We sell tripods to photographers of buildings, products and artwork, who need to square a camera up exactly and keep it there.
We want a geared tripod head for them, for studio work and dry days on location.

1. Volume is 1,000 a year. Aim for a making cost of 350 euros, with no more than 15,000 euros of tooling.
2. It carries a camera and lens of 5 kg. Their centre of gravity is up to 50 mm above the plate's seat and 50 mm off the panorama axis, in any direction. The camera must stay put in every position when nobody touches it.
3. With the other axis level, the camera tilts at least 90 degrees one way and 30 degrees the other, and leans at least 35 degrees to each side.
4. Once the camera is level, it must sweep a full level panorama, with a scale readable to 5 degrees.
5. The whole head must also turn through 360 degrees for aiming, and lock against 4 N m with 30 N on the control.
6. One turn of a fine control moves the camera 9 degrees or less. Near level it needs no more than 0.4 N m.
7. Tilt and lean must each come free for quick aiming within half a turn of a control, and lock again with 1.5 N m from the fingers.
8. Play from wear must be adjustable from outside.
9. It fits tripods with a 3/8-16 UNC screw standing 9 mm out of a flat top 60 mm or more across. Nothing may reach below that top's face.
10. It takes camera plates with 45 degree dovetails, 38 mm and 26 mm wide at the foot.
11. It stands no higher than 150 mm when level, and weighs no more than 1.1 kg.
12. It is used at 0 to 40 °C, in dust but not rain, and handled with bare hands.

The designer's answer:

**1. What 5 kg does to each axis**

The weight is 49 N. The tilt axis ends up 83.3 mm below the plate's seat and the lean axis 65.5 mm below.
- Tilt: 49 N × √(133² + 50²) mm = 7.0 N m.
- Lean at 40 degrees: 49 N × (115.5 sin 40° + 50 cos 40°) mm = 5.5 N m.
- Panorama axis lying flat: 49 N × 50 mm = 2.5 N m.

I design tilt and lean for 8 N m and the panorama for 3 N m. Near level, a fine control works against 2.5 N m; I use 3.

**2. One tilt axis inside the other**

A toothed arc centred on the camera would cut the torque. At 80 mm radius, though, 120 degrees of travel needs an arc 168 mm long, for one axis only. That is too much metal for 1.1 kg.

Two separate tilt units, one on the other, would put the axes at least 44 mm apart (drum radius 29.5 plus stem hood 14.6). The head would then be 170 mm high.

So the lean mechanism goes inside the tilting drum. The drum is 59 mm across and lies between two cheeks; the stem leans in a slot in it. The axes are 17.8 mm apart and the head is 143.8 mm high.

**3. Worms that hold by themselves**

Single-start worms drive all three fine movements. Tilt and lean worms have a 10 mm pitch diameter and modules 0.76 and 0.64, so the lead angles are atan(0.76/10) = 4.3 degrees and atan(0.64/10) = 3.7 degrees. The load cannot drive them back at a friction above about 0.07.

The lean wheel has 40 teeth and is 6.1 mm wide. At 8 N m its tooth force is 8/0.0128 = 625 N, and one tooth's root sees 625/(6.1 × 0.64 × 0.389) = 412 MPa. The tilt wheel, with 40 teeth and 8 mm width, sees about 220 MPa. Hard phosphor bronze yields at about 400 MPa, so both wheels are nickel aluminium bronze, CuAl10Ni5Fe4, in a grade that yields at 480 MPa or more. They run on hardened 420 stainless worms.

At module 0.8 the same diameters would take 32 lean teeth, with about a seventh less root stress, and 38 tilt teeth. But one turn would then move the camera 11.3 and 9.5 degrees. With 40 teeth both wheels meet the target: 360/40 = 9 degrees a turn. This takes a second hob.

**4. Freeing an axis without opening the mesh**

The tilt and lean wheels each grip their shaft on a cone, so the worm stays in mesh when the axis swings free. A knob on an M5 stud presses the cone home. With 1.5 N m, thread friction of 0.15 and a thrust ball bearing, the force is 1500/(0.127 + 0.388 + 0.03) = 2.75 kN.
- A flat friction face at the lean's 9.9 mm mean radius would hold only 2.7 N m at a friction of 0.1.
- A 9 degree cone holds 9.8 N m on lean and 11.9 on tilt, after 214 N for the parting springs.
- A plain nut face instead of the bearing would cut the force to 1.1 kN, and the lean to 3.5 N m.

tan 9° is 0.158, above the greased friction, so two disc springs can part the cone. Two jammed nuts on the stud stop the knob 36 degrees past the seated point.

**5. Wear taken up from outside**

The two flanks of each worm have leads that differ by 5%. Moving a worm 1 mm toward its knob removes 0.05 mm of backlash. Tilt and lean worms can move 4 mm, the panorama worm 1.5 mm. Threaded bushes move the tilt and panorama worms. A ring nut in the drum's rear end moves the lean worm. The tilt and lean knobs are pulled off first.

**6. Panorama above the tilts, aiming below**

Only a pan above both tilts stays level once the camera is level. Its brass wheel has 72 teeth, so one knob turn is 5 degrees, which is one engraved tick. The wheel is trapped on a middle ring by a screwed retainer.

The aiming pan turns on a fixed hub with a 56 mm foot, between acetal washers. A lever screw presses an open brass ring on the 36 mm post. At a friction of 0.2, 30 N at 16 mm gives about 540 N, which holds 4.5 N m. The lever works upright and stays 1.1 mm above the tripod's face.

**7. Two plates, one jaw**

The clamp has a 26 mm dovetail below a 38 mm one. The jaw travels 6 mm and closes to 1 mm under either width. With 300 N on the jaw, friction of 0.15 on both sides holds at least 90 N along the plate, against 49 N.

**8. Cut from bar**

The tooling limit rules out dies for cheeks, floor, stem and clamp. Only the rubber grips and a small cap are moulded.
- **Cheeks, floor, stem, clamp body, jaw:** milled 6061, anodised; round inside corners, dovetails open at the ends.
- **Drum, hub, aluminium rings, platform, turntable:** turned 6061, then milled or drilled, anodised.
- **Worms:** turned, each flank threaded at its own lead, hardened, journals ground; run-outs at both thread ends. The lean worm's groove narrows to 0.1 mm at its root, which limits the tool's tip.
- **Wheels:** turned and hobbed through, so no shoulder stands above the roots. Tilt and lean differ in module, so each needs its own hob.
- **Lean cone and stem:** dowel holes reamed through both together, so the two stay a pair.
- **Release knobs, nuts, studs:** one set of designs for both axes.

**Bought parts**

Thrust bearings, disc springs, composite bushes, shims, circlip, lock and stop nuts, dowels, screws and spirit level.

**Putting it together**

1. Screw the socket into the hub. Add washer, base ring, brake ring, lock screw and floor, then the second washer and the retainer; jam it and fit the lever.
2. Build the panorama unit and screw it, with the platform, on the stem. Dowel the cone on; add springs and lean wheel.
3. Shim the lean worm on its ring nut and screw both into the drum. Lower the stem in, then fit spindle, sleeve, end screw and release parts.
4. Put tilt worm and wheel in the gear cheek. Bring both cheeks on the drum and screw them to the floor.
5. Fit the tilt release. Run in the gears under load, set the worms, then fit the drive knobs.
6. Add turntable and clamp.

**Check against the brief**

1. Cost: not costed. Parts, assembly and tooling must be priced against both limits before release. Bar stock, shared release parts and catalogue parts serve it; the second hob adds to the tooling.
2. Holding 5 kg: met by calculation, at 9.8 N m on lean against 5.5 and 11.9 on tilt against 7.0; the worms hold all three axes at a friction above about 0.07. At a thread friction of 0.2 the lean cone holds 7.8 N m, still over 5.5. Worm holding under vibration is to be tested.
3. Travel: met, 91 and 35 degrees of tilt, 40 degrees of lean each way. Far tilt and far lean together bring the platform against the cradle first.
4. Panorama: met, 360 degrees with 5 degree ticks.
5. Aiming pan: 360 degrees met; the lock, 4.5 N m by calculation, is to be tested.
6. Fineness: met, 5 degrees a turn on the panorama, 9 on tilt and lean. Effort: about 0.33 N m on lean at a friction of 0.1, but 0.6 at 0.2, which would miss; so would tilt, at about 0.5. Both worms need rolling thrust bearings instead of plain faces, to be worked out and then tested.
7. Release and locking: met by calculation, about 106 degrees from tight to free, with 1.5 N m. Whether a dry or worn cone still parts by itself is to be tested; if it sticks, it needs a larger angle.
8. Adjustment: met for the gears, missed for the journals, whose play is not adjustable; 0.04 mm at the lean wheel is already 0.18 degrees. They need slit bushes, closed from outside by a screw; their room is to be worked out. The panorama's end play is missed too: the platform hides its retainer, and needs holes for a pin spanner.
9. Tripod: met for the screw, with 10.5 mm of full thread, and for the base and its lever, which stay above the face. Met too by the clamp's knob, which sets the tilt's end and the height of its axis. With 100 degrees of tilt and the axis 46 mm up, a knob pointing down would hang about 16 mm below the face with a plate clamped, and the level's lug about 3 mm. So the tilt ends at 91 degrees, one more than needed, and its axis is 56 mm up: the rim of the open clamp's knob then hangs up to 54.8 mm below the axis, 1.2 mm above the face.
10. Plates: met for 38 mm. A 26 mm plate fits only if it is at least 9 mm thick and under 33 mm wide, because the upper jaws stand 9 mm above its seat. The stop pin stands 2.8 mm above that seat, in the way of a long plate without a groove for it. So the pin is an M4 set screw with a nylon patch, which a 2 mm key turns down flush; until it is turned up again, it catches no plate. Will the buyer accept these limits? A wide plate without a stop screw at each end can slide off a slack clamp. To keep 5 kg from falling, the clamp's knob needs a catch that must be pressed before it slackens; its form and room are to be worked out. The model doesn't have this catch, the slit bushes, the worms' rolling thrust bearings, the platform's spanner holes or the further pockets for the mass yet; the head can't be released without them.
11. Height: met, 143.8 mm. Mass: missed, an estimated 1.18 kg, to be weighed. The full foot, wide gears and release parts cost about half of the 80 g too much. The other half is in the cheeks, which the height of the tilt axis makes about 44 g heavier than an axis at 46 mm would. Beyond the hollows in drum, rear cheek and clamp body, more pockets in cheeks, knobs, floor, clamp body and panorama rings must save both and what the catch, the slit bushes and the worms' rolling thrust bearings add; to be worked out.
12. Surroundings: anodising, stainless and grease suit them. But from 20 to 0 °C the aluminium cheek shrinks about 0.01 mm more than the steel tilt worm nipped in it, which stiffens the knob; the end play this needs is to be worked out. For bare hands, the sharp ends of jaw and clamp body must be chamfered. There are no seals and the drum's slot is open beside the hood, so dust is to be tested.

The gears have little reserve above 8 N m for a knock, and a broken tooth would let the camera swing down. Even in the stronger bronze a lean tooth can yield at 8 × 480/412 = 9.3 N m, just before its cone slips at 9.8. So the lean cone needs a larger angle, or its wheel more width, until the cone slips first; the sizes must be settled before release, and the slip tested. New tilt and lean flanks touch at a point until they are run in.

design.py (build123d, millimetres) builds the pieces and their assembly, and ends with product, the parts list, where each made piece names the folder of its shop programs. Its other words: bodies: what moves as one, the first standing still; joins: how the copies of a body hold; joints: a tree, each at 0 in the pose drawn; stops: copies that meet at the end of a range; couples: gears, screws, belts and cables; followers: pushed along until they touch; springs: their two ends; order: each copy with the way it comes from, and how far; show: about six seconds of the product at work; stands: false if it is held, hung or bolted down; mounted: what a wall, door or bench holds; carries: the load of its use; yearly: how many are made in a year; spec: the ratings, loads, sizes and flows of such a product; lead: screwed in along its way; aside: pushed off its place meanwhile; tolerances: datums, sizes and fits that matter, by piece. Part 1 of 3:

FILE: design.py
"""Geared tripod head: two worm-driven tilt axes with cone releases, a locking base pan,
a worm-driven top pan and a screw clamp for dovetail plates."""
from math import acos, asin, atan, cos, degrees, pi, radians, sin, sqrt, tan

from build123d import *


X, Y, Z = Vector(1, 0, 0), Vector(0, 1, 0), Vector(0, 0, 1)
EDGE, SEAM = 0.4, 0.2  # chamfers on free edges and at seams
PLAY, END_PLAY = 0.04, 0.05  # running fits: across; along, as set at assembly
JOURNAL_PLAY = 0.05  # the spindle's stub in its bush, and the pan wheel's hub in its reamed bore
SET_ROOM, SLIDE_PLAY = 0.3, 0.06  # room for that setting; each face of the jaw
COAT, GLUE_GAP, DOWEL_TIGHT = 0.03, 0.04, 0.02  # on a diameter: hard anodising, glued seats, pressed pins
PITCH = {3: 0.5, 4: 0.7, 5: 0.8, 6: 1}  # coarse threads
FINE = 1  # pitch of all larger metric threads but the pan worm's M8
REAM_STOCK, REAM_ROOM = 0.2, 0.6  # a reamed hole is drilled so much smaller and deeper
CLEAR_M4, SINK_D, SINK_HEAD_D = 4.5, 9.2, 8.96

# Base
BASE_D, BASE_LIFT, BASE_H = 60, 1, 10
SOCKET_D, SOCKET_PITCH = 9.525, 25.4 / 16  # tripod socket 3/8-16 UNC (ISO 1222)
SOCKET_M, SOCKET_HEAD_D, SOCKET_L, SOCKET_SEAT = 14, 18, 12, 9
FOOT_D, FOOT_T, POST_D, POST_H, HUB_M, HUB_H = 56, 2.2, 36, 10.5, 24, 15.5
GLIDE_D, GLIDE_HOLE_D, GLIDE_T, GLIDE_ROOM_D = 43.6, 36.4, 1, 44
RING_SEAT, BASE_RETAINER_Z = FOOT_T + GLIDE_T, BASE_H + GLIDE_T
BASE_RETAINER_D, BASE_PINS_R, JAM_R, JAM_L = 42.5, 17.5, 15.5, 5  # with its spanner holes and its jam screw
BRAKE_D, BRAKE_W, BRAKE_GAP, DIMPLE_D, DIMPLE = 40, 6.6, 24, 4.2, 0.7
BASE_SCREWS = [(26 * cos(radians(a)), 26 * sin(radians(a))) for a in range(45, 360, 90)]
LOCK_Z, LOCK_Y = (RING_SEAT + BASE_H) / 2, BRAKE_D / 2 - DIMPLE
LOCK_D, LOCK_L, LOCK_THREAD_L, LOCK_HEAD_D, LOCK_AF = 5, 21, 10.5, 6, 5.4
LEVER_R, LEVER_TIP_R, LEVER_L, LEVER_T, LEVER_PIN_D, LEVER_PIN_L = 5.5, 3, 16, 8, 3, 12
LEVER_LOCKED, LEVER_OPEN = -30, 45  # from upright: the lever works over its axis, clear of any tripod top
LOCK_TURN = LEVER_OPEN - LEVER_LOCKED

# Cradle
CRADLE_W, CRADLE_FRONT, CRADLE_REAR, FLOOR_T = 72, -39, 31, 5
FLOOR_TOP = BASE_H + FLOOR_T
TILT_Z = 56  # height of the drum's axis: at full tilt the open clamp's knob hangs up to 54.8 below it
CHEEK_FOOT = FLOOR_TOP - TILT_Z
CHEEK_BACK, CHEEK_R, SHOULDER_Z, SHOULDER_FILLET = -22.5, 24.5, -7.2, 5
BOSS_R, BOSS_H, GABLE_R, GABLE_SLOPE, SLANT = 25, 1, 16, 45, 30
CHEEK_SCREWS_X, REAR_SCREWS_X = 17, 22
REAR_CHEEK_Y, REAR_CHEEK_R, REAR_BEVEL = 23, 27, 4
PIVOT_D, PIVOT_BUSH_D, PIVOT_FLANGE_D, WHEEL_ROOM_D = 24, 27, 32, 33
STOP_R, STOP_ANGLE, STOP_D, STOP_L, STOP_OUT, TILT_RANGE = 21, 125, 4, 10, 4, (-35, 91)

# Worm gears, single start and right hand
# The flanks of the tilt and lean wheels are throated at the hob's radius, which is larger than the worms': so they can leave their cones in mesh
HOB_D, THROAT_HALF = 23, 2.1
TILT_MODULE, LEAN_MODULE, WORM_D, TILT_TEETH, LEAN_TEETH = 0.76, 0.64, 10, 40, 40  # 9 degrees a turn
PAN_MODULE, PAN_WORM_D, PAN_TEETH = 0.5, 6.4, 72
PRESSURE, BACKLASH = 20, 0.03  # as hobbed; set to 0.01 at assembly
# Dual-lead worms: one flank's lead is longer by this share and the other's shorter, so the thread thickens along the worm.
# Each millimetre that a worm is moved toward its knob takes 0.05 off the backlash; the worms stand at the loose end of that shift
DUAL_LEAD, WORM_SHIFT, PAN_SHIFT = 0.025, 4, 1.5
WORM_SET = WORM_SHIFT / 2  # there the tilt and lean wheels mesh so far from their worms' middles, toward the knob
TILT_CENTRES = (TILT_MODULE * TILT_TEETH + WORM_D) / 2
LEAN_CENTRES = (LEAN_MODULE * LEAN_TEETH + WORM_D) / 2
PAN_CENTRES = (PAN_MODULE * PAN_TEETH + PAN_WORM_D) / 2
TILT_HELIX, LEAN_HELIX, PAN_HELIX = [degrees(atan(m / d)) for m, d in (
    (TILT_MODULE, WORM_D), (LEAN_MODULE, WORM_D), (PAN_MODULE, PAN_WORM_D))]  # the worms' lead angles
LEAN_Z = TILT_Z + LEAN_CENTRES
WORM_Y = (CRADLE_FRONT + CHEEK_BACK) / 2
SHAFT_D, COLLAR_D, COLLAR_W, WORM_L, FLAT, FLAT_L, CENTRE_D = 8, 10.4, 3, 10, 0.8, 9, 1.6
TILT_SPAN, TILT_STUB, LEAN_SPAN, LEAN_STUB = 21, 9, 14.5, 7.5  # collar from the worm's middle; short journal
WORM_BORE_D, WORM_BUSH_M, WORM_BUSH_THREAD_L, DRIVER_SLOT = 12, 14, 5, 1.5
SHIM_D, SHIM_T = 14, 1.5  # a pack each side of the ring nut takes out the lean worm's end play
CLIP_T, CLIP_GROOVE_D, CLIP_GROOVE_W, CLIP_ROOM_D = 0.8, 7.6, 0.9, 15  # circlip DIN 471 8 x 0.8
LINED_D, LINED_L, LINED_FLANGE_D, LINED_WALL = 10, 5.5, 15, 1  # flanged composite bush, ISO 3547
LEAN_BORE_D, LEAN_BORE_Y = 16, 18
NUT_M, NUT_THREAD_L, NUT_OUT, JOURNAL_L = 18, 11, 4, 9  # the ring nut stands out of the drum for its lock nut
LOCK_NUT_D, LOCK_NUT_T = 24, 3

# Cone clutches, lapped in pairs and greased like the meshes
CONE_ANGLE, CONE_ROOM, CONE_LIFT = 9, 0.8, 0.4  # half-angle; a wheel's room to go further on its cone, and to leave it
TILT_WHEEL_W, TILT_SEAT_D, TILT_SEAT_L = 8, 24.5, 4
LEAN_WHEEL_W, LEAN_SEAT_D, LEAN_SEAT_L = 6.1, 20.2, 3
DISC_D, DISC_BORE_D, DISC_T, DISC_FREE = 18, 9.2, 0.45, 1.05  # DIN 2093 C 18: two in series part cone and wheel with 150 to 220 N
DISC_FITTED = 2 * DISC_T + CONE_ROOM  # the pair
PILOT_D = 9  # guides those springs, and the wheel when it is free
THRUST_D, THRUST_BORE_D, THRUST_W, THRUST_WASHER_T = 16, 8, 5, 1.5  # thrust ball bearing F8-16M: a slipping wheel can't drag its knob
STUD_M, STUD_REACH, STUD_COLLAR_D, STUD_COLLAR_H, STUD_AF, STUD_FLAT_L = 6, 10, 8, 2, 7, 1.5
STUD_ROOM = CONE_ROOM  # under the thrust bearing, which follows the wheel
RELEASE_M, RELEASE_NUT_D, RELEASE_NUT_L, RELEASE_BORE_L, RELEASE_SCREW_AT = 5, 14, 6.8, 11.4, 3.5
STOP_NUT_AF, STOP_NUT_T = 8, 2.5  # two thin nuts, jammed on the stud, end the release
RELEASE_TURN = 36  # from where the cone seats to the stop nuts; tightening takes about 70 degrees the other way
RELEASE_KNOB_Z, RELEASE_NOSE_Z, STUD_TOP = THRUST_W + 1.4, 2.5, 17  # these four count from the bearing's seat
STOP_NUT_Z = THRUST_W + RELEASE_NUT_L + PITCH[RELEASE_M] * RELEASE_TURN / 360
SPINDLE_D, SPINDLE_M, SPINDLE_AF, SPINDLE_FLAT_L, STUB_D, STUB_L, END_SCREW_M, END_SCREW_L = 10, 8, 9, 4, 6, 4, 5, 5
DOWEL_D, DOWEL_L, DOWEL_IN_STEM = 2, 8, 4.5
DOWELS = [(7 * cos(radians(a)), 7 * sin(radians(a))) for a in range(45, 360, 90)]

# Drum and stem
DRUM_R, DRUM_HALF, DRUM_BAND, DRUM_TOP = 29.5, 22, 13.3, 28.8
SLEEVE_D, LIP_D, LIP_X = 19, 8, -9.5
GLIDE_SPIGOT_H = 0.7  # on the drum's front face: centres the glide washer, as the post does in the base
STEM_LEFT, STEM_RIGHT, NECK_T, NECK_SLANT, NECK_KNEE = -3.3, 12, 15, 28, 10
NECK_ROUND, NECK_FILLET = 2, 2.6
HOOD_R, HOOD_WALL, STEM_HUB_R, LEAN = 14.6, 0.8, 12.2, 40
LEAN_WHEEL_X = STEM_LEFT + CONE_LIFT  # the wheel has room to leave its cone
CONE_BACK = LEAN_WHEEL_X + LEAN_WHEEL_W + CONE_ROOM
HOOD_RIGHT = CONE_BACK + HOOD_WALL
SLOT_LEFT, SLOT_RIGHT = STEM_LEFT - PLAY / 2, STEM_RIGHT + 0.2  # the end screw holds the stem against the left wall
SLOT_WIDE, SLOT_NARROW, SLOT_DEPTH, SLOT_CORNER = 17.7, 15, 13.8, 3.1
STEM_SCREWS_X = (1.5, 11.5)

# Hollows that save weight: radius, width, middle angle, arc, depth
DRUM_HOLLOW, CHEEK_HOLLOW, CLAMP_HOLLOW = (18, 10.8, 270, 160, 41), (20.5, 7, 272, 176, 5.5), (21.5, 9, 90, 60, 7.5)
TABLE_BORE_D = 15

# Knobs and grips
DRIVE_D, DRIVE_L, DRIVE_GAP, DRIVE_BORE_L, DRIVE_SCREW_AT = 26.6, 16.6, 0.8, 12, 7.5
DRIVE_HUB_D, DRIVE_HUB_L = 11, 0.6
DROP_R, DROP_TIP_R, DROP_L, DROP_T, KNOB_CHAMFER = 11.7, 4.5, 16, 12.4, 0.6
TILT_KNOB_Y, LEAN_KNOB_X, KNOB_CLEAR = -41.8, -34.5, 0.6  # inner faces of the release knobs
DRIVE_GRIP_T, DRIVE_GRIP_L, DRIVE_FLUTES = 1.5, 14.2, 48
DROP_GRIP_T, DROP_GRIP_L, DROP_FLUTES = 1.3, 10, 56
FLUTE_R, FLUTE_DEPTH, STRETCH = 0.55, 0.4, 0.6  # a grip has its free bore and its fitted outside
RIB_MODULE, RIB_ANGLE, PAN_KNOB_RIBS, CLAMP_KNOB_RIBS = 0.4, 25, 38, 37  # serrations of the small knobs
PAN_KNOB_D, CLAMP_KNOB_D = RIB_MODULE * (PAN_KNOB_RIBS + 2), RIB_MODULE * (CLAMP_KNOB_RIBS + 2)

# Top pan
PAN_D, PLATFORM_Z, PLATFORM_T, PLATFORM_WEB, MIDDLE_T, SCALE_T = 60, TILT_Z + 43, 5.8, 3.5, 4.5, 10
TABLE_D, TABLE_T, TABLE_GAP = 61, 3.4, 0.1
MIDDLE_Z = PLATFORM_Z + PLATFORM_T
SCALE_Z = MIDDLE_Z + MIDDLE_T
PAN_WORM_Z = SCALE_Z + SCALE_T / 2
TABLE_Z = SCALE_Z + SCALE_T + TABLE_GAP
TICK_R, TICK_DEPTH = 0.5, 0.15
SCALE_TICKS = {3.2: range(0, 360, 15), 2: [a for a in range(0, 360, 5) if a % 15]}  # length: angles
INDEX_TICKS = {TABLE_T + 0.2: range(45, 360, 90)}
PAN_ROOM_D, PAN_WHEEL_W, PAN_HUB_D, PAN_LAND_D, SPIGOT_H = 38, 5, 20, 33, 1.5
RETAINER_D, RETAINER_T, RETAINER_M, RETAINER_L, RETAINER_BORE_D, RETAINER_PINS_R = 30, 2.5, 12, 7, 7, 11
RETAINER_TOP = MIDDLE_Z + RETAINER_T + 0.15
STACK_SCREWS = [(24 * cos(radians(a)), 24 * sin(radians(a))) for a in range(30, 360, 120)]
PAN_SHAFT_D, PAN_WORM_L, PAN_SPAN, PAN_STUB = 5, 8, 9, 5
PAN_M, PAN_FINE, PAN_PILOT_L, PAN_BUSH_L = 8, 0.5, 4.5, 8  # sleeve and bush, which hold the worm between them
PAN_THREAD_END, PAN_BEARING_L, PAN_CLEAR_D = 9.5, 7, 5.2  # the sleeve bears at its inner end only
PAN_SLEEVE_D, PAN_SEAT_X, PAN_SLEEVE_X, TOMMY_D, TOMMY_AT = 9.6, -23.5, -32, 2.5, 19
PAN_KNOB_L, PAN_NECK_D, PAN_NECK_L, PAN_BORE_L = 22.5, 10, 8.7, 11.5
PAN_KNOB_X, PAN_SCREW_AT, PAN_SCREW_ANGLE = PAN_SLEEVE_X - SEAM, 6.8, 30

# Clamp; heights from its underside
CLAMP_Z = TABLE_Z + TABLE_T
CLAMP_FLOOR, CLAMP_STEP, CLAMP_H, RELIEF, RELIEF_W = 12, 16.5, 21, 0.4, 14
PLATE_W, NARROW_PLATE_W, UNDERCUT = 38, 26, 2.5  # Arca-type 38 mm dovetail with 45 degree flanks, and a narrow one below
JAW_OPEN, JAW_CLOSES, JAW_OPENS = 3, 4, 2  # as it stands; travel from there
FIXED_BACK, FIXED_LEDGE, FIXED_HALF, FIXED_LOW_HALF, NOTCH_R, NOTCH_DEPTH = 23, 13.5, 24.8, 27, 5, 1.5
JAW_BACK, JAW_FACE, JAW_NOSE, JAW_LEDGE, JAW_BOTTOM = -12, -25.3, -28.7, 13.5, 0.9
JAW_HALF, JAW_TOP_HALF, JAW_ROUND, JAW_BEVEL, TONGUE_HALF, TONGUE_CORNER = 19.1, 21, 3, 1.2, 24.5, 2.5
GUIDE_Z, GUIDE_H, GUIDE_HALF, GUIDE_END, GUIDE_END_R, FINGER_HALF = 4.7, 4, 25.4, -14, 10, 20.1
CORNER_R, GROOVE_Y, GROOVE_W = 3, 11, 3
CLAMP_SCREW_Z, CLAMP_M, CLAMP_SCREW_L = 7.8, 5, 40
CLAMP_KNOB_L, CLAMP_NECK_L, CLAMP_NUT_L = 22.3, 5, 7
CAP_D, CAP_L, CAP_DOME, CAP_RECESS_D, CAP_RECESS = 9, 2.5, 1.3, 11.7, 1.5
SPRING_X, SPRING_Z, SPRING_D, SPRING_WIRE, SPRING_HOLE_D = 15, 6.7, 4, 0.4, 4.3
SPRING_FRONT, SPRING_REAR, SPRING_FREE, SPRING_COILS = -20.5, -1.5, 27, 14
CLAMP_SCREWS, CLAMP_SEAT_Z = [(-12.5, 5), (12.5, 5)], 5.4
# A set screw that catches a plate's stop screw, or is turned down flush for a narrow plate; the other end is open
PLATE_PIN_AT, PLATE_PIN_D, PLATE_PIN_L, PLATE_PIN_OUT = (-24.3, 0), 4, 8, 3.2
LEVEL_AT, LEVEL_D, LEVEL_H, LUG_R = (0, 29), 10, 5, 6.5  # behind the fixed jaw, clear of the plate


# ---------------------------------------------------------------- shared features

def place(origin, z, x=None):
    return Plane(origin, x_dir=x, z_dir=z).location


def outline(plane, points):
    with BuildSketch(plane) as sketch:
        Polygon(*points, align=None)
    return sketch.sketch


def turned(*points, plane=Plane.XZ):
    """Half section of a solid round piece, from (diameter, height) along its outside."""
    side = [(d / 2, h) for d, h in points]
    return outline(plane, [(0, side[0][1]), *dict.fromkeys(side), (0, side[-1][1])])


def stepped(start, *steps):
    """Points of a stepped shaft or bore, from (diameter, height at which the step ends)."""
    heights = [start, *[h for _, h in steps]]
    return [p for (d, end), begin in zip(steps, heights) for p in ((d, begin), (d, end))]


def rims(part, *circles, axis="Z"):
    """Circular edges, each named by (diameter, height)."""
    return [e for e in part.edges().filter_by(GeomType.CIRCLE) for d, h in circles
            if abs(2 * e.radius - d) < 1e-3 and abs(getattr(e.arc_center, axis) - h) < 1e-3]


def hole(at, along, d, depth, point=False):
    tip = [(0.01, depth + d / 2 * tan(radians(31)))] if point else []
    revolve(turned((d, 0), (d, depth), *tip).moved(place(at, along)), Axis(at, along), mode=Mode.SUBTRACT)


def pilot(d):
    """The drill before a reamer."""
    return round(d - REAM_STOCK, 1)


def reamed(at, along, d, depth):
    hole(at, along, d, depth)
    hole(at, along, pilot(d), depth + REAM_ROOM, point=True)


def tap_depths(m, reach):
    """Depth of thread and of tap drill for a screw that goes in by reach."""
    return round(reach + 1.6 * PITCH[m], 1), round(reach + 3.4 * PITCH[m], 1)


def tapped(at, along, m, reach):
    thread, drilled = tap_depths(m, reach)
    hole(at, along, m, thread)
    hole(at, along, m - PITCH[m], drilled, point=True)


def countersunk(at, along, depth):
    cone = (SINK_D - CLEAR_M4) / 2
    section = turned((SINK_D, 0), (CLEAR_M4, cone), (CLEAR_M4, depth))
    revolve(section.moved(place(at, along)), Axis(at, along), mode=Mode.SUBTRACT)


def teardrop(r, tip_r, length):
    """Round head at the origin, tip toward -y."""
    a = asin((r - tip_r) / length)
    head, tip = (r * cos(a), -r * sin(a)), (tip_r * cos(a), -length - tip_r * sin(a))
    with BuildSketch() as sketch:
        with BuildLine():
            ThreePointArc(head, (0, r), (-head[0], head[1]))
            Line((-head[0], head[1]), (-tip[0], tip[1]))
            ThreePointArc((-tip[0], tip[1]), (0, -length - tip_r), tip)
            Line(tip, head)
        make_face()
    return sketch.sketch


def crescent(plane, r, width, middle, arc, depth):
    """Mills a curved slot under the plane."""
    with BuildSketch() as sketch:
        SlotArc(CenterArc((0, 0), r, middle - arc / 2, arc, mode=Mode.PRIVATE), width)
    extrude(plane * sketch.sketch, depth, dir=-plane.z_dir, mode=Mode.SUBTRACT)


def polar(r, angle):
    return r * cos(angle), r * sin(angle)


def throat(z):
    """How much thicker a throated tooth is at z from the worm's plane."""
    return 2 * tan(radians(PRESSURE)) * (HOB_D / 2 - sqrt((HOB_D / 2) ** 2 - min(abs(z), THROAT_HALF) ** 2))


def with_teeth(blank, module, count, low, high, helix=0, pressure=PRESSURE, backlash=BACKLASH, throated=False):
    """Involute teeth on a right-hand helix; a tooth stands on +x at z = 0."""
    pitch_r, angle = module * count / 2, radians(pressure)

    def half_gap(r, thicker):
        roll = acos(pitch_r * cos(angle) / r)
        return (pi / 2 + (backlash - thicker) / module) / count + tan(roll) - roll - tan(angle) + angle

    def gap(z):
        radii, thicker = [pitch_r + k * module for k in (-0.8, 0, 1.1)], throat(z) if throated else 0
        left, right = ([polar(r, side * half_gap(r, thicker)) for r in radii] for side in (1, -1))
        root = [(pitch_r - 1.25 * module, side * (module * (pi / 4 - 1.1 * tan(angle)) - thicker / 2)) for side in (1, -1)]
        with BuildSketch() as sketch:
            with BuildLine():
                ThreePointArc(*left)
                ThreePointArc(*right)
                Polyline(left[0], *root, right[0])
                Line(left[-1], right[-1])
            make_face()
        return sketch.sketch.moved(Pos(Z=z) * Rot(Z=twist * z))

    twist = degrees(tan(radians(helix)) / pitch_r)
    low, high, half = low - 0.1, high + 0.1, THROAT_HALF
    zones = [(low, -half), (-half, 0, half), (half, high)] if throated else [(low, high)]
    cut = Part() + [loft([gap(z) for z in zone], ruled=len(zone) == 2) for zone in zones]
    with BuildPart() as wheel:
        add(blank)
        with PolarLocations(0, count, start_angle=180 / count):
            add(cut, mode=Mode.SUBTRACT)
    return wheel.part


def worm_blank(module, d, length, span, collar, shaft_d, stub, tail):
    """Short journal toward -z, the knob's shaft toward +z; collar is (diameter, width)."""
    neck, journal = d - 2.5 * module - 0.1, shaft_d - PLAY
    with BuildPart() as blank:
        revolve(turned(*stepped(-span - stub, (journal, -span), (collar[0], collar[1] - span), (neck, -length / 2),
                                (d + 2 * module, length / 2), (neck, span - collar[1]), (collar[0], span),
                                (journal, tail))), Axis.Z)
        chamfer(rims(blank, (journal, -span - stub), (journal, tail)), EDGE)
        with Locations(place((0, 0, -span - stub), Z), place((0, 0, tail), -Z)):
            Cone(CENTRE_D / 2, 0, CENTRE_D / 2 * tan(radians(60)), align=(Align.CENTER, Align.CENTER, Align.MIN), mode=Mode.SUBTRACT)
    return blank.part

def flank(side, module, teeth):
    """Side, lead, angle and half groove of a worm's flank: the angle gives the wheel's base pitch, the groove its tooth."""
    usual, r = radians(PRESSURE), module * teeth / 2
    angle = acos(cos(usual) / (1 + side * DUAL_LEAD))
    half = ((pi * module / 4 + r * (angle - usual)) * cos(usual) + r * (sin(usual) - sin(angle))) / cos(angle)
    return side, pi * module * (1 + side * DUAL_LEAD), angle, half


def with_worm(blank, module, teeth, d, length, shaft_d, mesh=0, phase=0):
    """Cuts the worm's groove, which crosses z = mesh at the angle phase, and the set screw's flat on +x."""
    def section(turn):
        return outline(Plane.XZ, [(d / 2 + h * module, lead * turn + s * (half + h * module * tan(angle)))
                                  for s, lead, angle, half in flanks for h in (1.25 * s, -1.25 * s)])

    pitch, flanks = pi * module, [flank(s, module, teeth) for s in (-1, 1)]
    turns, end = int((length / 2 + mesh) / pitch + 0.5) + 1, blank.bounding_box().max.Z
    grooves = [sweep([section(k), section(k + 1)], Helix(pitch, pitch, d / 2, center=(0, 0, k * pitch)), multisection=True, is_frenet=True)
               for k in range(-turns, turns)]
    with BuildPart() as thread:
        Cylinder(d / 2 + module, length)
        for groove in grooves:
            add(groove.moved(Pos(Z=mesh) * Rot(Z=phase)), mode=Mode.SUBTRACT)
    with BuildPart() as worm:
        add(blank)
        Cylinder(d, length, mode=Mode.SUBTRACT)
        add(thread.part)
        with Locations((shaft_d / 2 - FLAT, 0, end)):
            Box(shaft_d, shaft_d, FLAT_L, align=(Align.MIN, Align.CENTER, Align.MAX), mode=Mode.SUBTRACT)
    return worm.part


def cone_d(seat_d, depth):
    return seat_d - 2 * depth * tan(radians(CONE_ANGLE))


def driver_slot(d, top):
    with Locations((0, 0, top)):
        Box(2 * d, DRIVER_SLOT, 2 * DRIVER_SLOT, mode=Mode.SUBTRACT)

# ---------------------------------------------------------------- base

HUB_THREAD = (POST_H + 1.6, HUB_H)


def make_base_hub():
    """Stands on the tripod with its whole foot."""
    with BuildPart() as hub:
        revolve(turned(*stepped(0, (FOOT_D, FOOT_T), (POST_D - PLAY, POST_H), (HUB_M - 1.4, HUB_THREAD[0]), (HUB_M, HUB_H))), Axis.Z)
        chamfer(rims(hub, (FOOT_D, 0), (POST_D - PLAY, POST_H)), EDGE)
        chamfer(rims(hub, (HUB_M, HUB_H)), 0.7)
        revolve(turned(*stepped(0, (SOCKET_M, SOCKET_SEAT), (SOCKET_HEAD_D + 0.4, HUB_H))), Axis.Z, mode=Mode.SUBTRACT)
    return hub.part


SOCKET_THREAD = (0.3 - SOCKET_SEAT, -2)
SOCKET_HEAD_H = SOCKET_L + SOCKET_THREAD[0]


def make_socket():
    """Steel insert, screwed into the hub from above: the tripod's screw draws its head down."""
    start, end = SOCKET_THREAD
    with BuildPart() as socket:
        revolve(turned(*stepped(start, (SOCKET_M, end), (SOCKET_M - 1.4, 0), (SOCKET_HEAD_D, SOCKET_HEAD_H))), Axis.Z)
        chamfer(rims(socket, (SOCKET_M, start)), 0.7)
        hole((0, 0, start), Z, SOCKET_D, SOCKET_L)
        driver_slot(SOCKET_HEAD_D, SOCKET_HEAD_H)
    return socket.part


def make_base_ring():
    with BuildPart() as ring:
        revolve(turned(*stepped(BASE_LIFT, (BASE_D, BASE_H))), Axis.Z)
        revolve(turned(*stepped(BASE_LIFT, (FOOT_D + 0.6, RING_SEAT), (BRAKE_D, BASE_H))), Axis.Z, mode=Mode.SUBTRACT)
        chamfer(rims(ring, (BASE_D, BASE_LIFT), (BASE_D, BASE_H)), EDGE)
        for x, y in BASE_SCREWS:
            hole((x, y, BASE_H), -Z, 4, BASE_H)
        hole((0, BASE_D / 2, LOCK_Z), -Y, LOCK_D, BASE_D / 4)
    return ring.part


def brake_ring_blank():
    with BuildPart() as ring:
        Cylinder((BRAKE_D - PLAY / 2) / 2, BRAKE_W)
        Cylinder(POST_D / 2, BRAKE_W, mode=Mode.SUBTRACT)
    return ring.part


def make_brake_ring():
    """Centres the hub. The lock screw's tip keys it and presses it on; its two ends take the thrust like a vee."""
    with BuildPart() as ring:
        add(brake_ring_blank())
        Box(BRAKE_GAP, BRAKE_D, BRAKE_W, align=(Align.CENTER, Align.MAX, Align.CENTER), mode=Mode.SUBTRACT)
        hole((0, LOCK_Y, 0), Y, DIMPLE_D, DIMPLE)
    return ring.part


BASE_RETAINER_T = HUB_H - BASE_RETAINER_Z


def base_retainer_blank():
    with BuildPart() as retainer:
        revolve(turned(*stepped(0, (BASE_RETAINER_D, BASE_RETAINER_T))), Axis.Z)
        chamfer(rims(retainer, (BASE_RETAINER_D, BASE_RETAINER_T)), EDGE)
        hole((0, 0, 0), Z, HUB_M, BASE_RETAINER_T)
    return retainer.part


def make_base_retainer():
    """Is screwed down until the ring drags between its two glide washers with no end play, and then jammed."""
    with BuildPart() as retainer:
        add(base_retainer_blank())
        for x, y in ((-BASE_PINS_R, 0), (BASE_PINS_R, 0), (0, JAM_R)):
            hole((x, y, 0), Z, 3, BASE_RETAINER_T)
    return retainer.part


def make_glide_washer():
    with BuildPart() as washer:
        with BuildSketch():
            Circle(GLIDE_D / 2)
            Circle(GLIDE_HOLE_D / 2, mode=Mode.SUBTRACT)
        extrude(amount=GLIDE_T)
    return washer.part


def lock_screw_blank():
    root = LOCK_D - 1.2
    with BuildPart() as screw:
        revolve(turned((root, 0), (root, 0.8),
                       *stepped(1.4, (LOCK_D, LOCK_THREAD_L), (root, LOCK_THREAD_L + 1.6), (LOCK_HEAD_D - PLAY / 2, LOCK_L))), Axis.Z)
    return screw.part


def lock_flats():
    with BuildSketch() as sketch:
        RegularPolygon(LOCK_AF / 2, 6, major_radius=False)
    return sketch.sketch


def make_lock_screw():
    """The lever's set screw takes any of six flats, whichever way the thread starts."""
    with BuildPart() as screw:
        add(lock_screw_blank())
        with BuildSketch(Plane.XY.offset(LOCK_L)):
            Circle(LOCK_HEAD_D)
            add(lock_flats(), mode=Mode.SUBTRACT)
        extrude(amount=2 - LEVER_T, mode=Mode.SUBTRACT)
    return screw.part


def make_lock_lever():
    with BuildPart() as lever:
        extrude(teardrop(LEVER_R, LEVER_TIP_R, LEVER_L), LEVER_T, dir=Z)
        chamfer(lever.edges().filter_by(Plane.XY), EDGE)
        hole((0, 0, 0), Z, LOCK_HEAD_D, LEVER_T)
        hole((0, LEVER_R, LEVER_T / 2), -Y, 3, LEVER_R)
    return lever.part


# ---------------------------------------------------------------- cradle

REAR_SCREWS_Y = (REAR_CHEEK_Y + CRADLE_REAR) / 2
CHEEK_SCREWS = [(s * CHEEK_SCREWS_X, WORM_Y) for s in (-1, 1)]
REAR_SCREWS = [(s * REAR_SCREWS_X, REAR_SCREWS_Y) for s in (-1, 1)]
# The open lever's flank meets a pin in the floor's rear edge
LEVER_FLANK = radians(LEVER_OPEN) - asin((LEVER_R - LEVER_TIP_R) / LEVER_L)
LEVER_PIN_X = (LEVER_R + LEVER_PIN_D / 2 + (BASE_H + FLOOR_T / 2 - LOCK_Z) * sin(LEVER_FLANK)) / cos(LEVER_FLANK)


def floor_outline():
    with BuildSketch() as sketch:
        with Locations((0, (CRADLE_FRONT + CRADLE_REAR) / 2)):
            Rectangle(CRADLE_W, CRADLE_REAR - CRADLE_FRONT)
        chamfer(sketch.vertices(), EDGE)
    return sketch.sketch


def make_floor():
    with BuildPart() as floor:
        extrude(floor_outline(), FLOOR_T, dir=Z)
        chamfer(floor.edges().filter_by(Plane.XY), SEAM)
        hole((0, 0, 0), Z, GLIDE_ROOM_D, FLOOR_T)
        reamed((LEVER_PIN_X, CRADLE_REAR, FLOOR_T / 2), -Y, LEVER_PIN_D - DOWEL_TIGHT, LEVER_PIN_L / 2)
        for x, y in CHEEK_SCREWS:
            countersunk((x, y, 0), Z, FLOOR_T)
        for x, y in BASE_SCREWS + REAR_SCREWS:  # the rear cheek shifts in its holes to set the drum's end play
            hole((x, y, 0), Z, CLEAR_M4, FLOOR_T)
    return floor.part


def cheek_outline():
    """In x and z, about the drum's axis."""
    with BuildSketch() as sketch:
        with Locations((0, CHEEK_FOOT)):
            Rectangle(CRADLE_W, SHOULDER_Z - CHEEK_FOOT, align=(Align.CENTER, Align.MIN))
        Circle(CHEEK_R)
        corners = [v for v in sketch.vertices() if abs(v.Y - SHOULDER_Z) < 1e-3]
        fillet([v for v in corners if abs(v.X) < CHEEK_R], SHOULDER_FILLET)
        chamfer(sketch.vertices().filter_by(lambda v: abs(v.X) > CRADLE_W / 2 - 1e-3 and v.Y > SHOULDER_Z - 1e-3), 1)
    return sketch.sketch


def gable(r):
    """An arc over the axis that runs out in two slopes."""
    a = radians(GABLE_SLOPE)
    x, z = r * sin(a), r * cos(a)
    foot = (x + CRADLE_W / 2 * cos(a), z - CRADLE_W / 2 * sin(a))
    with BuildSketch() as sketch:
        with BuildLine():
            ThreePointArc((-x, z), (0, r), (x, z))
            Polyline((x, z), foot, (-foot[0], foot[1]), (-x, z))
        make_face()
    return sketch.sketch


BOSS_Y = CRADLE_FRONT - BOSS_H
NOSE_Y = BOSS_Y - BOSS_H
GABLE_DEPTH = (CHEEK_R - GABLE_R) / tan(radians(SLANT))
WHEEL_ROOM_Y = WORM_Y - TILT_WHEEL_W / 2 - 0.5
GLIDE_SEAT = GLIDE_T - (-DRUM_HALF - CHEEK_BACK)
WORM_BUSH_TAP = WORM_BUSH_THREAD_L + WORM_SHIFT


def make_gear_cheek():
    def front(y):
        return Plane.XZ.offset(-y)

    with BuildPart() as bevel:
        with Locations((0, NOSE_Y, SHOULDER_Z + 2)):
            Box(CRADLE_W, GABLE_DEPTH + BOSS_H + 1, CRADLE_W, align=(Align.CENTER, Align.MIN, Align.MIN))
        loft([front(BOSS_Y + d) * gable(GABLE_R + d * tan(radians(SLANT))) for d in (-BOSS_H, GABLE_DEPTH + 1)],
             ruled=True, mode=Mode.SUBTRACT)
    with BuildPart() as boss:
        extrude(front(CHEEK_BACK) * cheek_outline(), CHEEK_BACK - NOSE_Y, dir=-Y)
        revolve(turned((GABLE_R * 2 - 2 * BOSS_H / tan(radians(SLANT)), NOSE_Y), (GABLE_R * 2, BOSS_Y), (BOSS_R * 2, BOSS_Y),
                       ((BOSS_R + 2 * BOSS_H) * 2, CRADLE_FRONT + BOSS_H), plane=Plane.XY), Axis.Y, mode=Mode.INTERSECT)
    with BuildPart() as cheek:
        extrude(front(CHEEK_BACK) * cheek_outline(), CHEEK_BACK - CRADLE_FRONT, dir=-Y)
        chamfer(cheek.edges().group_by(Axis.Y)[0], EDGE)
        add(boss.part)
        add(bevel.part, mode=Mode.SUBTRACT)
        revolve(turned(*stepped(NOSE_Y, (PIVOT_D, WHEEL_ROOM_Y), (WHEEL_ROOM_D, CHEEK_BACK - GLIDE_SEAT), (GLIDE_ROOM_D, CHEEK_BACK)),
                       plane=Plane.XY), Axis.Y, mode=Mode.SUBTRACT)
        hole((-CRADLE_W / 2, WORM_Y, -TILT_CENTRES), X, WORM_BORE_D, CRADLE_W)
        for s in (-1, 1):
            end = (s * CRADLE_W / 2, WORM_Y, -TILT_CENTRES)
            hole(end, -s * X, WORM_BUSH_M, WORM_BUSH_TAP)
            hole(end, -s * X, WORM_BUSH_M - FINE, WORM_BUSH_TAP + 1.6 * FINE)
        for x, y in CHEEK_SCREWS:
            tapped((x, y, CHEEK_FOOT), Z, 4, CHEEK_REACH)
    return cheek.part


def rear_cheek_outline():
    with BuildSketch() as sketch:
        Circle(REAR_CHEEK_R)
        Rectangle(2 * REAR_CHEEK_R, -CHEEK_FOOT, align=(Align.CENTER, Align.MAX))
    return sketch.sketch


# The drum's stop pin runs in this groove, whose ends end the tilt
STOP_GROOVE = (STOP_R, STOP_D + 0.2, STOP_ANGLE - sum(TILT_RANGE) / 2, TILT_RANGE[1] - TILT_RANGE[0],
               STOP_OUT - (REAR_CHEEK_Y - DRUM_HALF) + 0.5)
SINK = (SINK_D - SINK_HEAD_D) / 2  # a countersunk head lies this far under the face
CHEEK_REACH, REAR_REACH = 10 - FLOOR_T + SINK, 12 - FLOOR_T


def make_rear_cheek():
    face = Plane.XZ.offset(-REAR_CHEEK_Y)
    with BuildPart() as cheek:
        extrude(face * rear_cheek_outline(), CRADLE_REAR - REAR_CHEEK_Y, dir=Y)
        chamfer(cheek.edges().group_by(Axis.Y)[-1].filter_by(lambda e: e.center().Z > CHEEK_FOOT + 1), REAR_BEVEL)
        hole((0, REAR_CHEEK_Y, 0), Y, PIVOT_BUSH_D, CRADLE_REAR)
        crescent(face, *STOP_GROOVE)
        crescent(face, *CHEEK_HOLLOW)
        for x, y in REAR_SCREWS:
            tapped((x, y, CHEEK_FOOT), Z, 4, REAR_REACH)
    return cheek.part


PIVOT_TIGHT, PIVOT_BORE_D = 0.06, PIVOT_D + 0.04  # pressing closes the bush's bore by 0.04


def make_pivot_bush():
    flange, length, d = REAR_CHEEK_Y - DRUM_HALF - END_PLAY, CRADLE_REAR - REAR_CHEEK_Y - 0.5, PIVOT_BUSH_D + PIVOT_TIGHT
    with BuildPart() as bush:
        revolve(turned(*stepped(-flange, (PIVOT_FLANGE_D, 0), (d, length))), Axis.Z)
        hole((0, 0, -flange), Z, PIVOT_BORE_D, 2 * length)
        chamfer(rims(bush, (d, length), (PIVOT_BORE_D, -flange)), EDGE)
    return bush.part


WORM_BUSH_L = CRADLE_W / 2 - TILT_SPAN - WORM_SET


def make_worm_bush():
    """Two of these screw into the cheek: they move the tilt worm into mesh, and nip its collars with no end play."""
    shoulder = WORM_BUSH_L - WORM_BUSH_THREAD_L
    with BuildPart() as bush:
        revolve(turned(*stepped(0, (WORM_BORE_D - PLAY / 2, shoulder)), *stepped(shoulder + FINE, (WORM_BUSH_M, WORM_BUSH_L))), Axis.Z)
        chamfer(rims(bush, (WORM_BUSH_M, WORM_BUSH_L)), 0.7)
        chamfer(rims(bush, (WORM_BORE_D - PLAY / 2, 0)), EDGE)
        hole((0, 0, 0), Z, SHAFT_D, WORM_BUSH_L)
        driver_slot(WORM_BUSH_M, WORM_BUSH_L)
    return bush.part


# ---------------------------------------------------------------- tilt and lean gears

TILT_DRIVE_X = -CRADLE_W / 2 - DRIVE_GAP
NUT_Y, NUT_END = LEAN_SPAN - WORM_SET + SHIM_T + LINED_WALL, CRADLE_REAR + NUT_OUT
CLIP_Y = NUT_END - SEAM - CLIP_T
CLIP_GROOVE = tuple(CLIP_Y + CLIP_T + WORM_SET - w for w in (CLIP_GROOVE_W, 0))  # along the worm
LEAN_DRIVE_Y = NUT_END + DRIVE_GAP
TILT_SEAT_Y = TILT_KNOB_Y + RELEASE_KNOB_Z  # where the thrust bearings sit
LEAN_SEAT_X = LEAN_KNOB_X + RELEASE_KNOB_Z
THRUST_ROOM_D = THRUST_D + 0.2  # the housing washer centres itself on the balls


def tilt_worm_blank():
    return worm_blank(TILT_MODULE, WORM_D, WORM_L, TILT_SPAN, (COLLAR_D, COLLAR_W), SHAFT_D, TILT_STUB,
                      DRIVE_BORE_L - TILT_DRIVE_X + WORM_SET)


def make_tilt_worm():
    return with_worm(tilt_worm_blank(), TILT_MODULE, TILT_TEETH, WORM_D, WORM_L, SHAFT_D, WORM_SET)


def lean_worm_blank():
    return worm_blank(LEAN_MODULE, WORM_D, WORM_L, LEAN_SPAN, (COLLAR_D, COLLAR_W), SHAFT_D, LEAN_STUB,
                      DRIVE_BORE_L + LEAN_DRIVE_Y + WORM_SET)


def make_lean_worm():
    """Its rear collar and a circlip hold it on the ring nut; its front journal floats."""
    threaded = with_worm(lean_worm_blank(), LEAN_MODULE, LEAN_TEETH, WORM_D, WORM_L, SHAFT_D, WORM_SET)
    with BuildPart() as worm:
        add(threaded)
        with Locations((0, 0, CLIP_GROOVE[0])):
            add(ring(SHIM_D, CLIP_GROOVE_D, CLIP_GROOVE_W), mode=Mode.SUBTRACT)
    return worm.part


def cone_seat(seat_d, seat_l, mouth):
    """A wheel's seat, with room for the disc springs beyond the cone's nose."""
    depth = seat_l + DISC_FITTED
    return (seat_d, mouth), (cone_d(seat_d, depth), mouth + depth), (PILOT_D, mouth + depth)


def tilt_wheel_blank():
    half, end, floor = TILT_WHEEL_W / 2, WORM_Y - TILT_KNOB_Y - KNOB_CLEAR, WORM_Y - TILT_SEAT_Y
    with BuildPart() as blank:
        revolve(turned(*stepped(-half, (TILT_MODULE * (TILT_TEETH + 2), half), (PIVOT_D - PLAY, end))), Axis.Z)
        revolve(turned(*cone_seat(TILT_SEAT_D, TILT_SEAT_L, -half), (PILOT_D, floor), *stepped(floor, (THRUST_ROOM_D, end))), Axis.Z,
                mode=Mode.SUBTRACT)
        chamfer(rims(blank, (PIVOT_D - PLAY, end)), EDGE)
    return blank.part


def make_tilt_wheel():
    return with_teeth(tilt_wheel_blank(), TILT_MODULE, TILT_TEETH, -TILT_WHEEL_W / 2, TILT_WHEEL_W / 2, TILT_HELIX, throated=True)


LEAN_WHEEL_Z = (-LEAN_WHEEL_X - LEAN_WHEEL_W, -LEAN_WHEEL_X)


def lean_wheel_blank():
    low, high = LEAN_WHEEL_Z
    with BuildPart() as blank:
        revolve(turned(*stepped(low, (LEAN_MODULE * (LEAN_TEETH + 2), high))), Axis.Z)
        revolve(turned(*cone_seat(LEAN_SEAT_D, LEAN_SEAT_L, low), (PILOT_D, high)), Axis.Z, mode=Mode.SUBTRACT)
    return blank.part


def make_lean_wheel():
    return with_teeth(lean_wheel_blank(), LEAN_MODULE, LEAN_TEETH, *LEAN_WHEEL_Z, LEAN_HELIX, throated=True)


CONE_L = LEAN_SEAT_L + CONE_ROOM


def make_cone():
    """Is clamped on its stem by a spindle while the dowel holes are drilled and reamed through both; the two stay a pair."""
    with BuildPart() as cone:
        revolve(turned((cone_d(LEAN_SEAT_D, -CONE_ROOM), 0), (cone_d(LEAN_SEAT_D, LEAN_SEAT_L), CONE_L)), Axis.Z)
        hole((0, 0, 0), Z, SPINDLE_M, CONE_L)
        for x, y in DOWELS:
            hole((x, y, 0), Z, DOWEL_D, CONE_L)
    return cone.part


SPINDLE_COLLAR = CONE_L - CONE_BACK  # along the spindle, which points to -x
SPINDLE_THREAD = (-STEM_RIGHT + 0.5, -CONE_BACK - 0.4)
SPINDLE_END, SPINDLE_TOP = SLOT_RIGHT + STUB_L, -LEAN_SEAT_X - STUD_ROOM

def make_spindle():
    start, end = SPINDLE_THREAD
    with BuildPart() as spindle:
        revolve(turned(*stepped(-SPINDLE_END, (STUB_D - JOURNAL_PLAY, start)),
                       *stepped(start + FINE, (SPINDLE_M, end), (SPINDLE_M - 1.4, end + 1.6), (SPINDLE_M - PLAY / 2, SPINDLE_COLLAR),
                                (PILOT_D - PLAY, -LEAN_WHEEL_X + STUD_ROOM), (SPINDLE_D - PLAY, SPINDLE_TOP))), Axis.Z)
        chamfer(rims(spindle, (STUB_D - JOURNAL_PLAY, -SPINDLE_END)), EDGE)
        tapped((0, 0, SPINDLE_TOP), -Z, STUD_M, STUD_REACH)
        with Locations(*[(s * (SPINDLE_AF + SPINDLE_D) / 2, 0, SPINDLE_TOP) for s in (-1, 1)]):
            Box(SPINDLE_D, SPINDLE_D, 2 * SPINDLE_FLAT_L, mode=Mode.SUBTRACT)
    return spindle.part


SLEEVE_BORE_D = SPINDLE_D + COAT


def make_thrust_sleeve():
    """Carries the release knob's thrust to the wheel, and is the lean's left journal."""
    length, floor, d = LEAN_WHEEL_X - LEAN_KNOB_X - KNOB_CLEAR, LEAN_WHEEL_X - LEAN_SEAT_X, SLEEVE_D - PLAY - COAT
    with BuildPart() as sleeve:
        revolve(turned(*stepped(0, (d, length))), Axis.Z)
        revolve(turned(*stepped(0, (SLEEVE_BORE_D, floor), (THRUST_ROOM_D, length))), Axis.Z, mode=Mode.SUBTRACT)
        chamfer(rims(sleeve, (d, 0), (d, length)), EDGE)
    return sleeve.part


STUD_COLLAR = (-STUD_ROOM, STUD_COLLAR_H - STUD_ROOM)
STUD_THREADS = [(STUD_M, STUD_COLLAR[0] - STUD_REACH, STUD_COLLAR[0] - 1.6), (RELEASE_M, STUD_TOP, STUD_COLLAR[1] + 1.6)]  # tip, relief

def make_stud():
    """Its collar is drawn tight on drum or spindle with 5 N m; the release nut runs on its thinner end."""
    (_, tail, tail_relief), (_, top, top_relief) = STUD_THREADS
    with BuildPart() as stud:
        revolve(turned(*stepped(tail, (STUD_M, tail_relief), (STUD_M - 1.4, STUD_COLLAR[0]), (STUD_COLLAR_D, STUD_COLLAR[1]),
                                (RELEASE_M - 1.1, top_relief), (RELEASE_M, top))), Axis.Z)
        chamfer(rims(stud, (STUD_M, tail), (RELEASE_M, top)), 0.7)
        with Locations(*[(s * (STUD_AF + STUD_COLLAR_D) / 2, 0, STUD_COLLAR[1]) for s in (-1, 1)]):
            Box(STUD_COLLAR_D, STUD_COLLAR_D, 2 * STUD_FLAT_L, mode=Mode.SUBTRACT)
    return stud.part


def make_release_nut():
    """Runs on the stud, whose stop nuts keep it captive; its nose centres the thrust bearing, whose seat is at z = 0."""
    top = THRUST_W + RELEASE_NUT_L
    with BuildPart() as nut:
        revolve(turned(*stepped(RELEASE_NOSE_Z, (THRUST_BORE_D - PLAY / 2, THRUST_W), (RELEASE_NUT_D - PLAY / 2, top))), Axis.Z)
        chamfer(rims(nut, (RELEASE_NUT_D - PLAY / 2, top)), EDGE)
        hole((0, 0, 0), Z, RELEASE_M, top)
    return nut.part


DRUM_END = DRUM_HALF + JOURNAL_L
NUT_L, NUT_SEAT = NUT_END - NUT_Y, CLIP_Y - SHIM_T - NUT_Y


def make_ring_nut():
    """Holds the lean worm both ways: turned from behind, it sets the backlash, and a lock nut jams it."""
    shoulder, d = NUT_L - NUT_THREAD_L, LEAN_BORE_D - PLAY / 2
    with BuildPart() as nut:
        revolve(turned(*stepped(0, (d, shoulder)), *stepped(shoulder + FINE, (NUT_M, NUT_L))), Axis.Z)
        chamfer(rims(nut, (NUT_M, NUT_L)), 0.7)
        chamfer(rims(nut, (d, 0)), EDGE)
        hole((0, 0, 0), Z, LINED_D, NUT_L)
        hole((0, 0, NUT_SEAT), Z, CLIP_ROOM_D, NUT_L)
        driver_slot(NUT_M, NUT_L)
    return nut.part


# ---------------------------------------------------------------- drum and stem

DRUM_NOSE = TILT_SEAT_Y + STUD_ROOM
TILT_CONE_Y = WORM_Y + TILT_WHEEL_W / 2 - TILT_SEAT_L  # the cone's nose
LINED_REAM, LINED_DRILL = LEAN_BORE_Y + LINED_L - 0.8, WORM_SET + LEAN_SPAN + LEAN_STUB + 0.3
NUT_TAP = JOURNAL_L - 1.6 * FINE
JOURNAL_D, JOURNAL_REAM, JOURNAL_DRILL = STUB_D + 2 * LINED_WALL, SPINDLE_END + 0.2, SPINDLE_END + 0.8
STOP_AT = polar(STOP_R, radians(STOP_ANGLE))
STEM_TOP = PLATFORM_Z - LEAN_Z
NECK_RIGHT = STEM_RIGHT + (STEM_TOP - NECK_KNEE) * tan(radians(NECK_SLANT))


def drum_blank():
    face_d = 2 * (DRUM_R - (DRUM_HALF - DRUM_BAND) * tan(radians(SLANT)))
    big, small = TILT_CONE_Y + TILT_SEAT_L + CONE_ROOM, TILT_CONE_Y
    with BuildPart() as blank:
        revolve(turned((PIVOT_D - PLAY, DRUM_END), (PIVOT_D - PLAY, DRUM_HALF), (face_d, DRUM_HALF), (2 * DRUM_R, DRUM_BAND),
                       (2 * DRUM_R, -DRUM_BAND), (face_d, -DRUM_HALF),
                       *stepped(-DRUM_HALF, (POST_D, -DRUM_HALF - GLIDE_SPIGOT_H), (cone_d(TILT_SEAT_D, -CONE_ROOM), big)),
                       (cone_d(TILT_SEAT_D, TILT_SEAT_L), small), *stepped(small, (PILOT_D - PLAY, DRUM_NOSE)), plane=Plane.XY), Axis.Y)
        chamfer(rims(blank, (PIVOT_D - PLAY, DRUM_END), axis="Y"), EDGE)
        revolve(turned(*stepped(DRUM_END, (NUT_M, DRUM_END - NUT_TAP), (NUT_M - FINE, DRUM_HALF), (LEAN_BORE_D, -LEAN_BORE_Y),
                                (LINED_D, -LINED_REAM), (pilot(LINED_D), -LINED_DRILL), (STUD_M, DRUM_NOSE)), plane=Plane.XY), Axis.Y,
                mode=Mode.SUBTRACT)
    return blank.part


def slot_outline():
    """Seen from above: wide for wheel and hood, narrow for the stem's hub."""
    left, middle, right = SLOT_LEFT, HOOD_RIGHT + 0.5, SLOT_RIGHT
    with BuildSketch() as sketch:
        with Locations((left, 0)):
            for end, half in ((middle, SLOT_WIDE), (right, SLOT_NARROW)):
                RectangleRounded(end - left, 2 * half, SLOT_CORNER, align=(Align.MIN, Align.CENTER))
    return sketch.sketch


def neck_room():
    """The neck's outline with room to swing: across, and along the stem from the lean axis."""
    left, right, top = SLOT_LEFT, SLOT_RIGHT, STEM_TOP + 5
    knee = NECK_KNEE - 1
    return [(left, 5), (right, 5), (right, knee), (right + (top - knee) * tan(radians(NECK_SLANT)), top), (left, top)]


def stop_plane(side):
    """Where the neck lies at the end of the lean; side is the sign of y."""
    along, normal = Vector(0, side * sin(radians(LEAN)), cos(radians(LEAN))), Vector(0, -side * cos(radians(LEAN)), sin(radians(LEAN)))
    return Plane(Z * LEAN_CENTRES - normal * NECK_T / 2, x_dir=X, z_dir=X.cross(along)), normal


def make_drum():
    axis = Z * LEAN_CENTRES
    with BuildPart() as drum:
        add(drum_blank())
        with Locations((0, 0, DRUM_TOP)):
            Box(2 * DRUM_R, 2 * DRUM_R, DRUM_R, align=(Align.CENTER, Align.CENTER, Align.MIN), mode=Mode.SUBTRACT)
        extrude(slot_outline().moved(Pos(Z=LEAN_CENTRES - SLOT_DEPTH)), DRUM_R, dir=Z, mode=Mode.SUBTRACT)
        for side in (-1, 1):
            plane, normal = stop_plane(side)
            extrude(outline(plane, neck_room()), DRUM_R, dir=normal, mode=Mode.SUBTRACT)
        hole(axis, -X, SLEEVE_D, DRUM_R)
        hole(axis + (LIP_X, 0, SLEEVE_D / 2), -X, LIP_D, DRUM_R)  # blunts the lip where that bore runs out
        hole(axis, X, JOURNAL_D, JOURNAL_REAM)
        hole(axis, X, pilot(JOURNAL_D), JOURNAL_DRILL)
        hole(axis, X, END_SCREW_M, DRUM_R)
        reamed((STOP_AT[0], DRUM_HALF, STOP_AT[1]), -Y, STOP_D - DOWEL_TIGHT, STOP_L - STOP_OUT)
        crescent(Plane(Y * DRUM_HALF, x_dir=-X, z_dir=Y), *DRUM_HOLLOW)
    return drum.part


def stem_outline(r):
    """In y and z, about the lean axis: the hub, a half round of radius r over it, and the neck."""
    with BuildSketch() as sketch:
        Circle(r)
        Rectangle(2 * r, r, align=(Align.CENTER, Align.MAX), mode=Mode.SUBTRACT)
        Circle(STEM_HUB_R)
        Rectangle(NECK_T, STEM_TOP, align=(Align.CENTER, Align.MIN))
        fillet(sketch.vertices().filter_by(lambda v: abs(abs(v.X) - NECK_T / 2) < 1e-3 and v.Y < STEM_TOP - 1), NECK_FILLET)
    return sketch.sketch


STEM_REACH = 10 - PLATFORM_WEB + SINK
SLOPE = Vector(sin(radians(NECK_SLANT)), 0, cos(radians(NECK_SLANT)))
# The neck's rounded edges: where each face's pair starts, its way up, and the face's normal
NECK_FACES = [(Vector(STEM_LEFT, 0, HOOD_R - 0.7), Z, -X), (Vector(STEM_RIGHT, 0, NECK_KNEE) + SLOPE * 2, SLOPE, Y.cross(SLOPE))]


def make_stem():
    with BuildSketch() as corners:
        Rectangle(2 * NECK_ROUND, NECK_T + 1)
        with Locations((-NECK_T / 2, 0)):
            RectangleRounded(NECK_T, NECK_T, NECK_ROUND, mode=Mode.SUBTRACT)
    side = [(STEM_LEFT, -HOOD_R), (STEM_RIGHT, -HOOD_R), (STEM_RIGHT, NECK_KNEE), (NECK_RIGHT, STEM_TOP), (STEM_LEFT, STEM_TOP)]
    with BuildPart() as stem:
        extrude(Plane.YZ.offset(STEM_LEFT) * stem_outline(HOOD_R), HOOD_RIGHT - STEM_LEFT, dir=X)
        extrude(Plane.YZ.offset(HOOD_RIGHT) * stem_outline(STEM_HUB_R), NECK_RIGHT, dir=X)
        extrude(outline(Plane.XZ, side), PAN_D, both=True, mode=Mode.INTERSECT)
        for start, way, normal in NECK_FACES:
            extrude(Plane(start, x_dir=normal, z_dir=way) * corners.sketch, STEM_TOP, dir=way, mode=Mode.SUBTRACT)
        hole((CONE_BACK, 0, 0), -X, 2 * (HOOD_R - HOOD_WALL), HOOD_R)
        hole((CONE_BACK, 0, 0), X, SPINDLE_M, NECK_RIGHT)
        for y, z in DOWELS:
            reamed((CONE_BACK, y, z), X, DOWEL_D, DOWEL_IN_STEM)
        for x in STEM_SCREWS_X:
            tapped((x, 0, STEM_TOP), -Z, 4, STEM_REACH)
    return stem.part


# ---------------------------------------------------------------- knobs and grips

def make_drive_knob():
    with BuildPart() as knob:
        revolve(turned(*stepped(-DRIVE_HUB_L, (DRIVE_HUB_D, 0), (DRIVE_D, DRIVE_L))), Axis.Z)
        chamfer(rims(knob, (DRIVE_D, 0), (DRIVE_D, DRIVE_L)), KNOB_CHAMFER)
        reamed((0, 0, -DRIVE_HUB_L), Z, SHAFT_D, DRIVE_HUB_L + DRIVE_BORE_L + 0.5)
        hole((DRIVE_D / 2, 0, DRIVE_SCREW_AT), -X, 4, DRIVE_D / 2)
    return knob.part
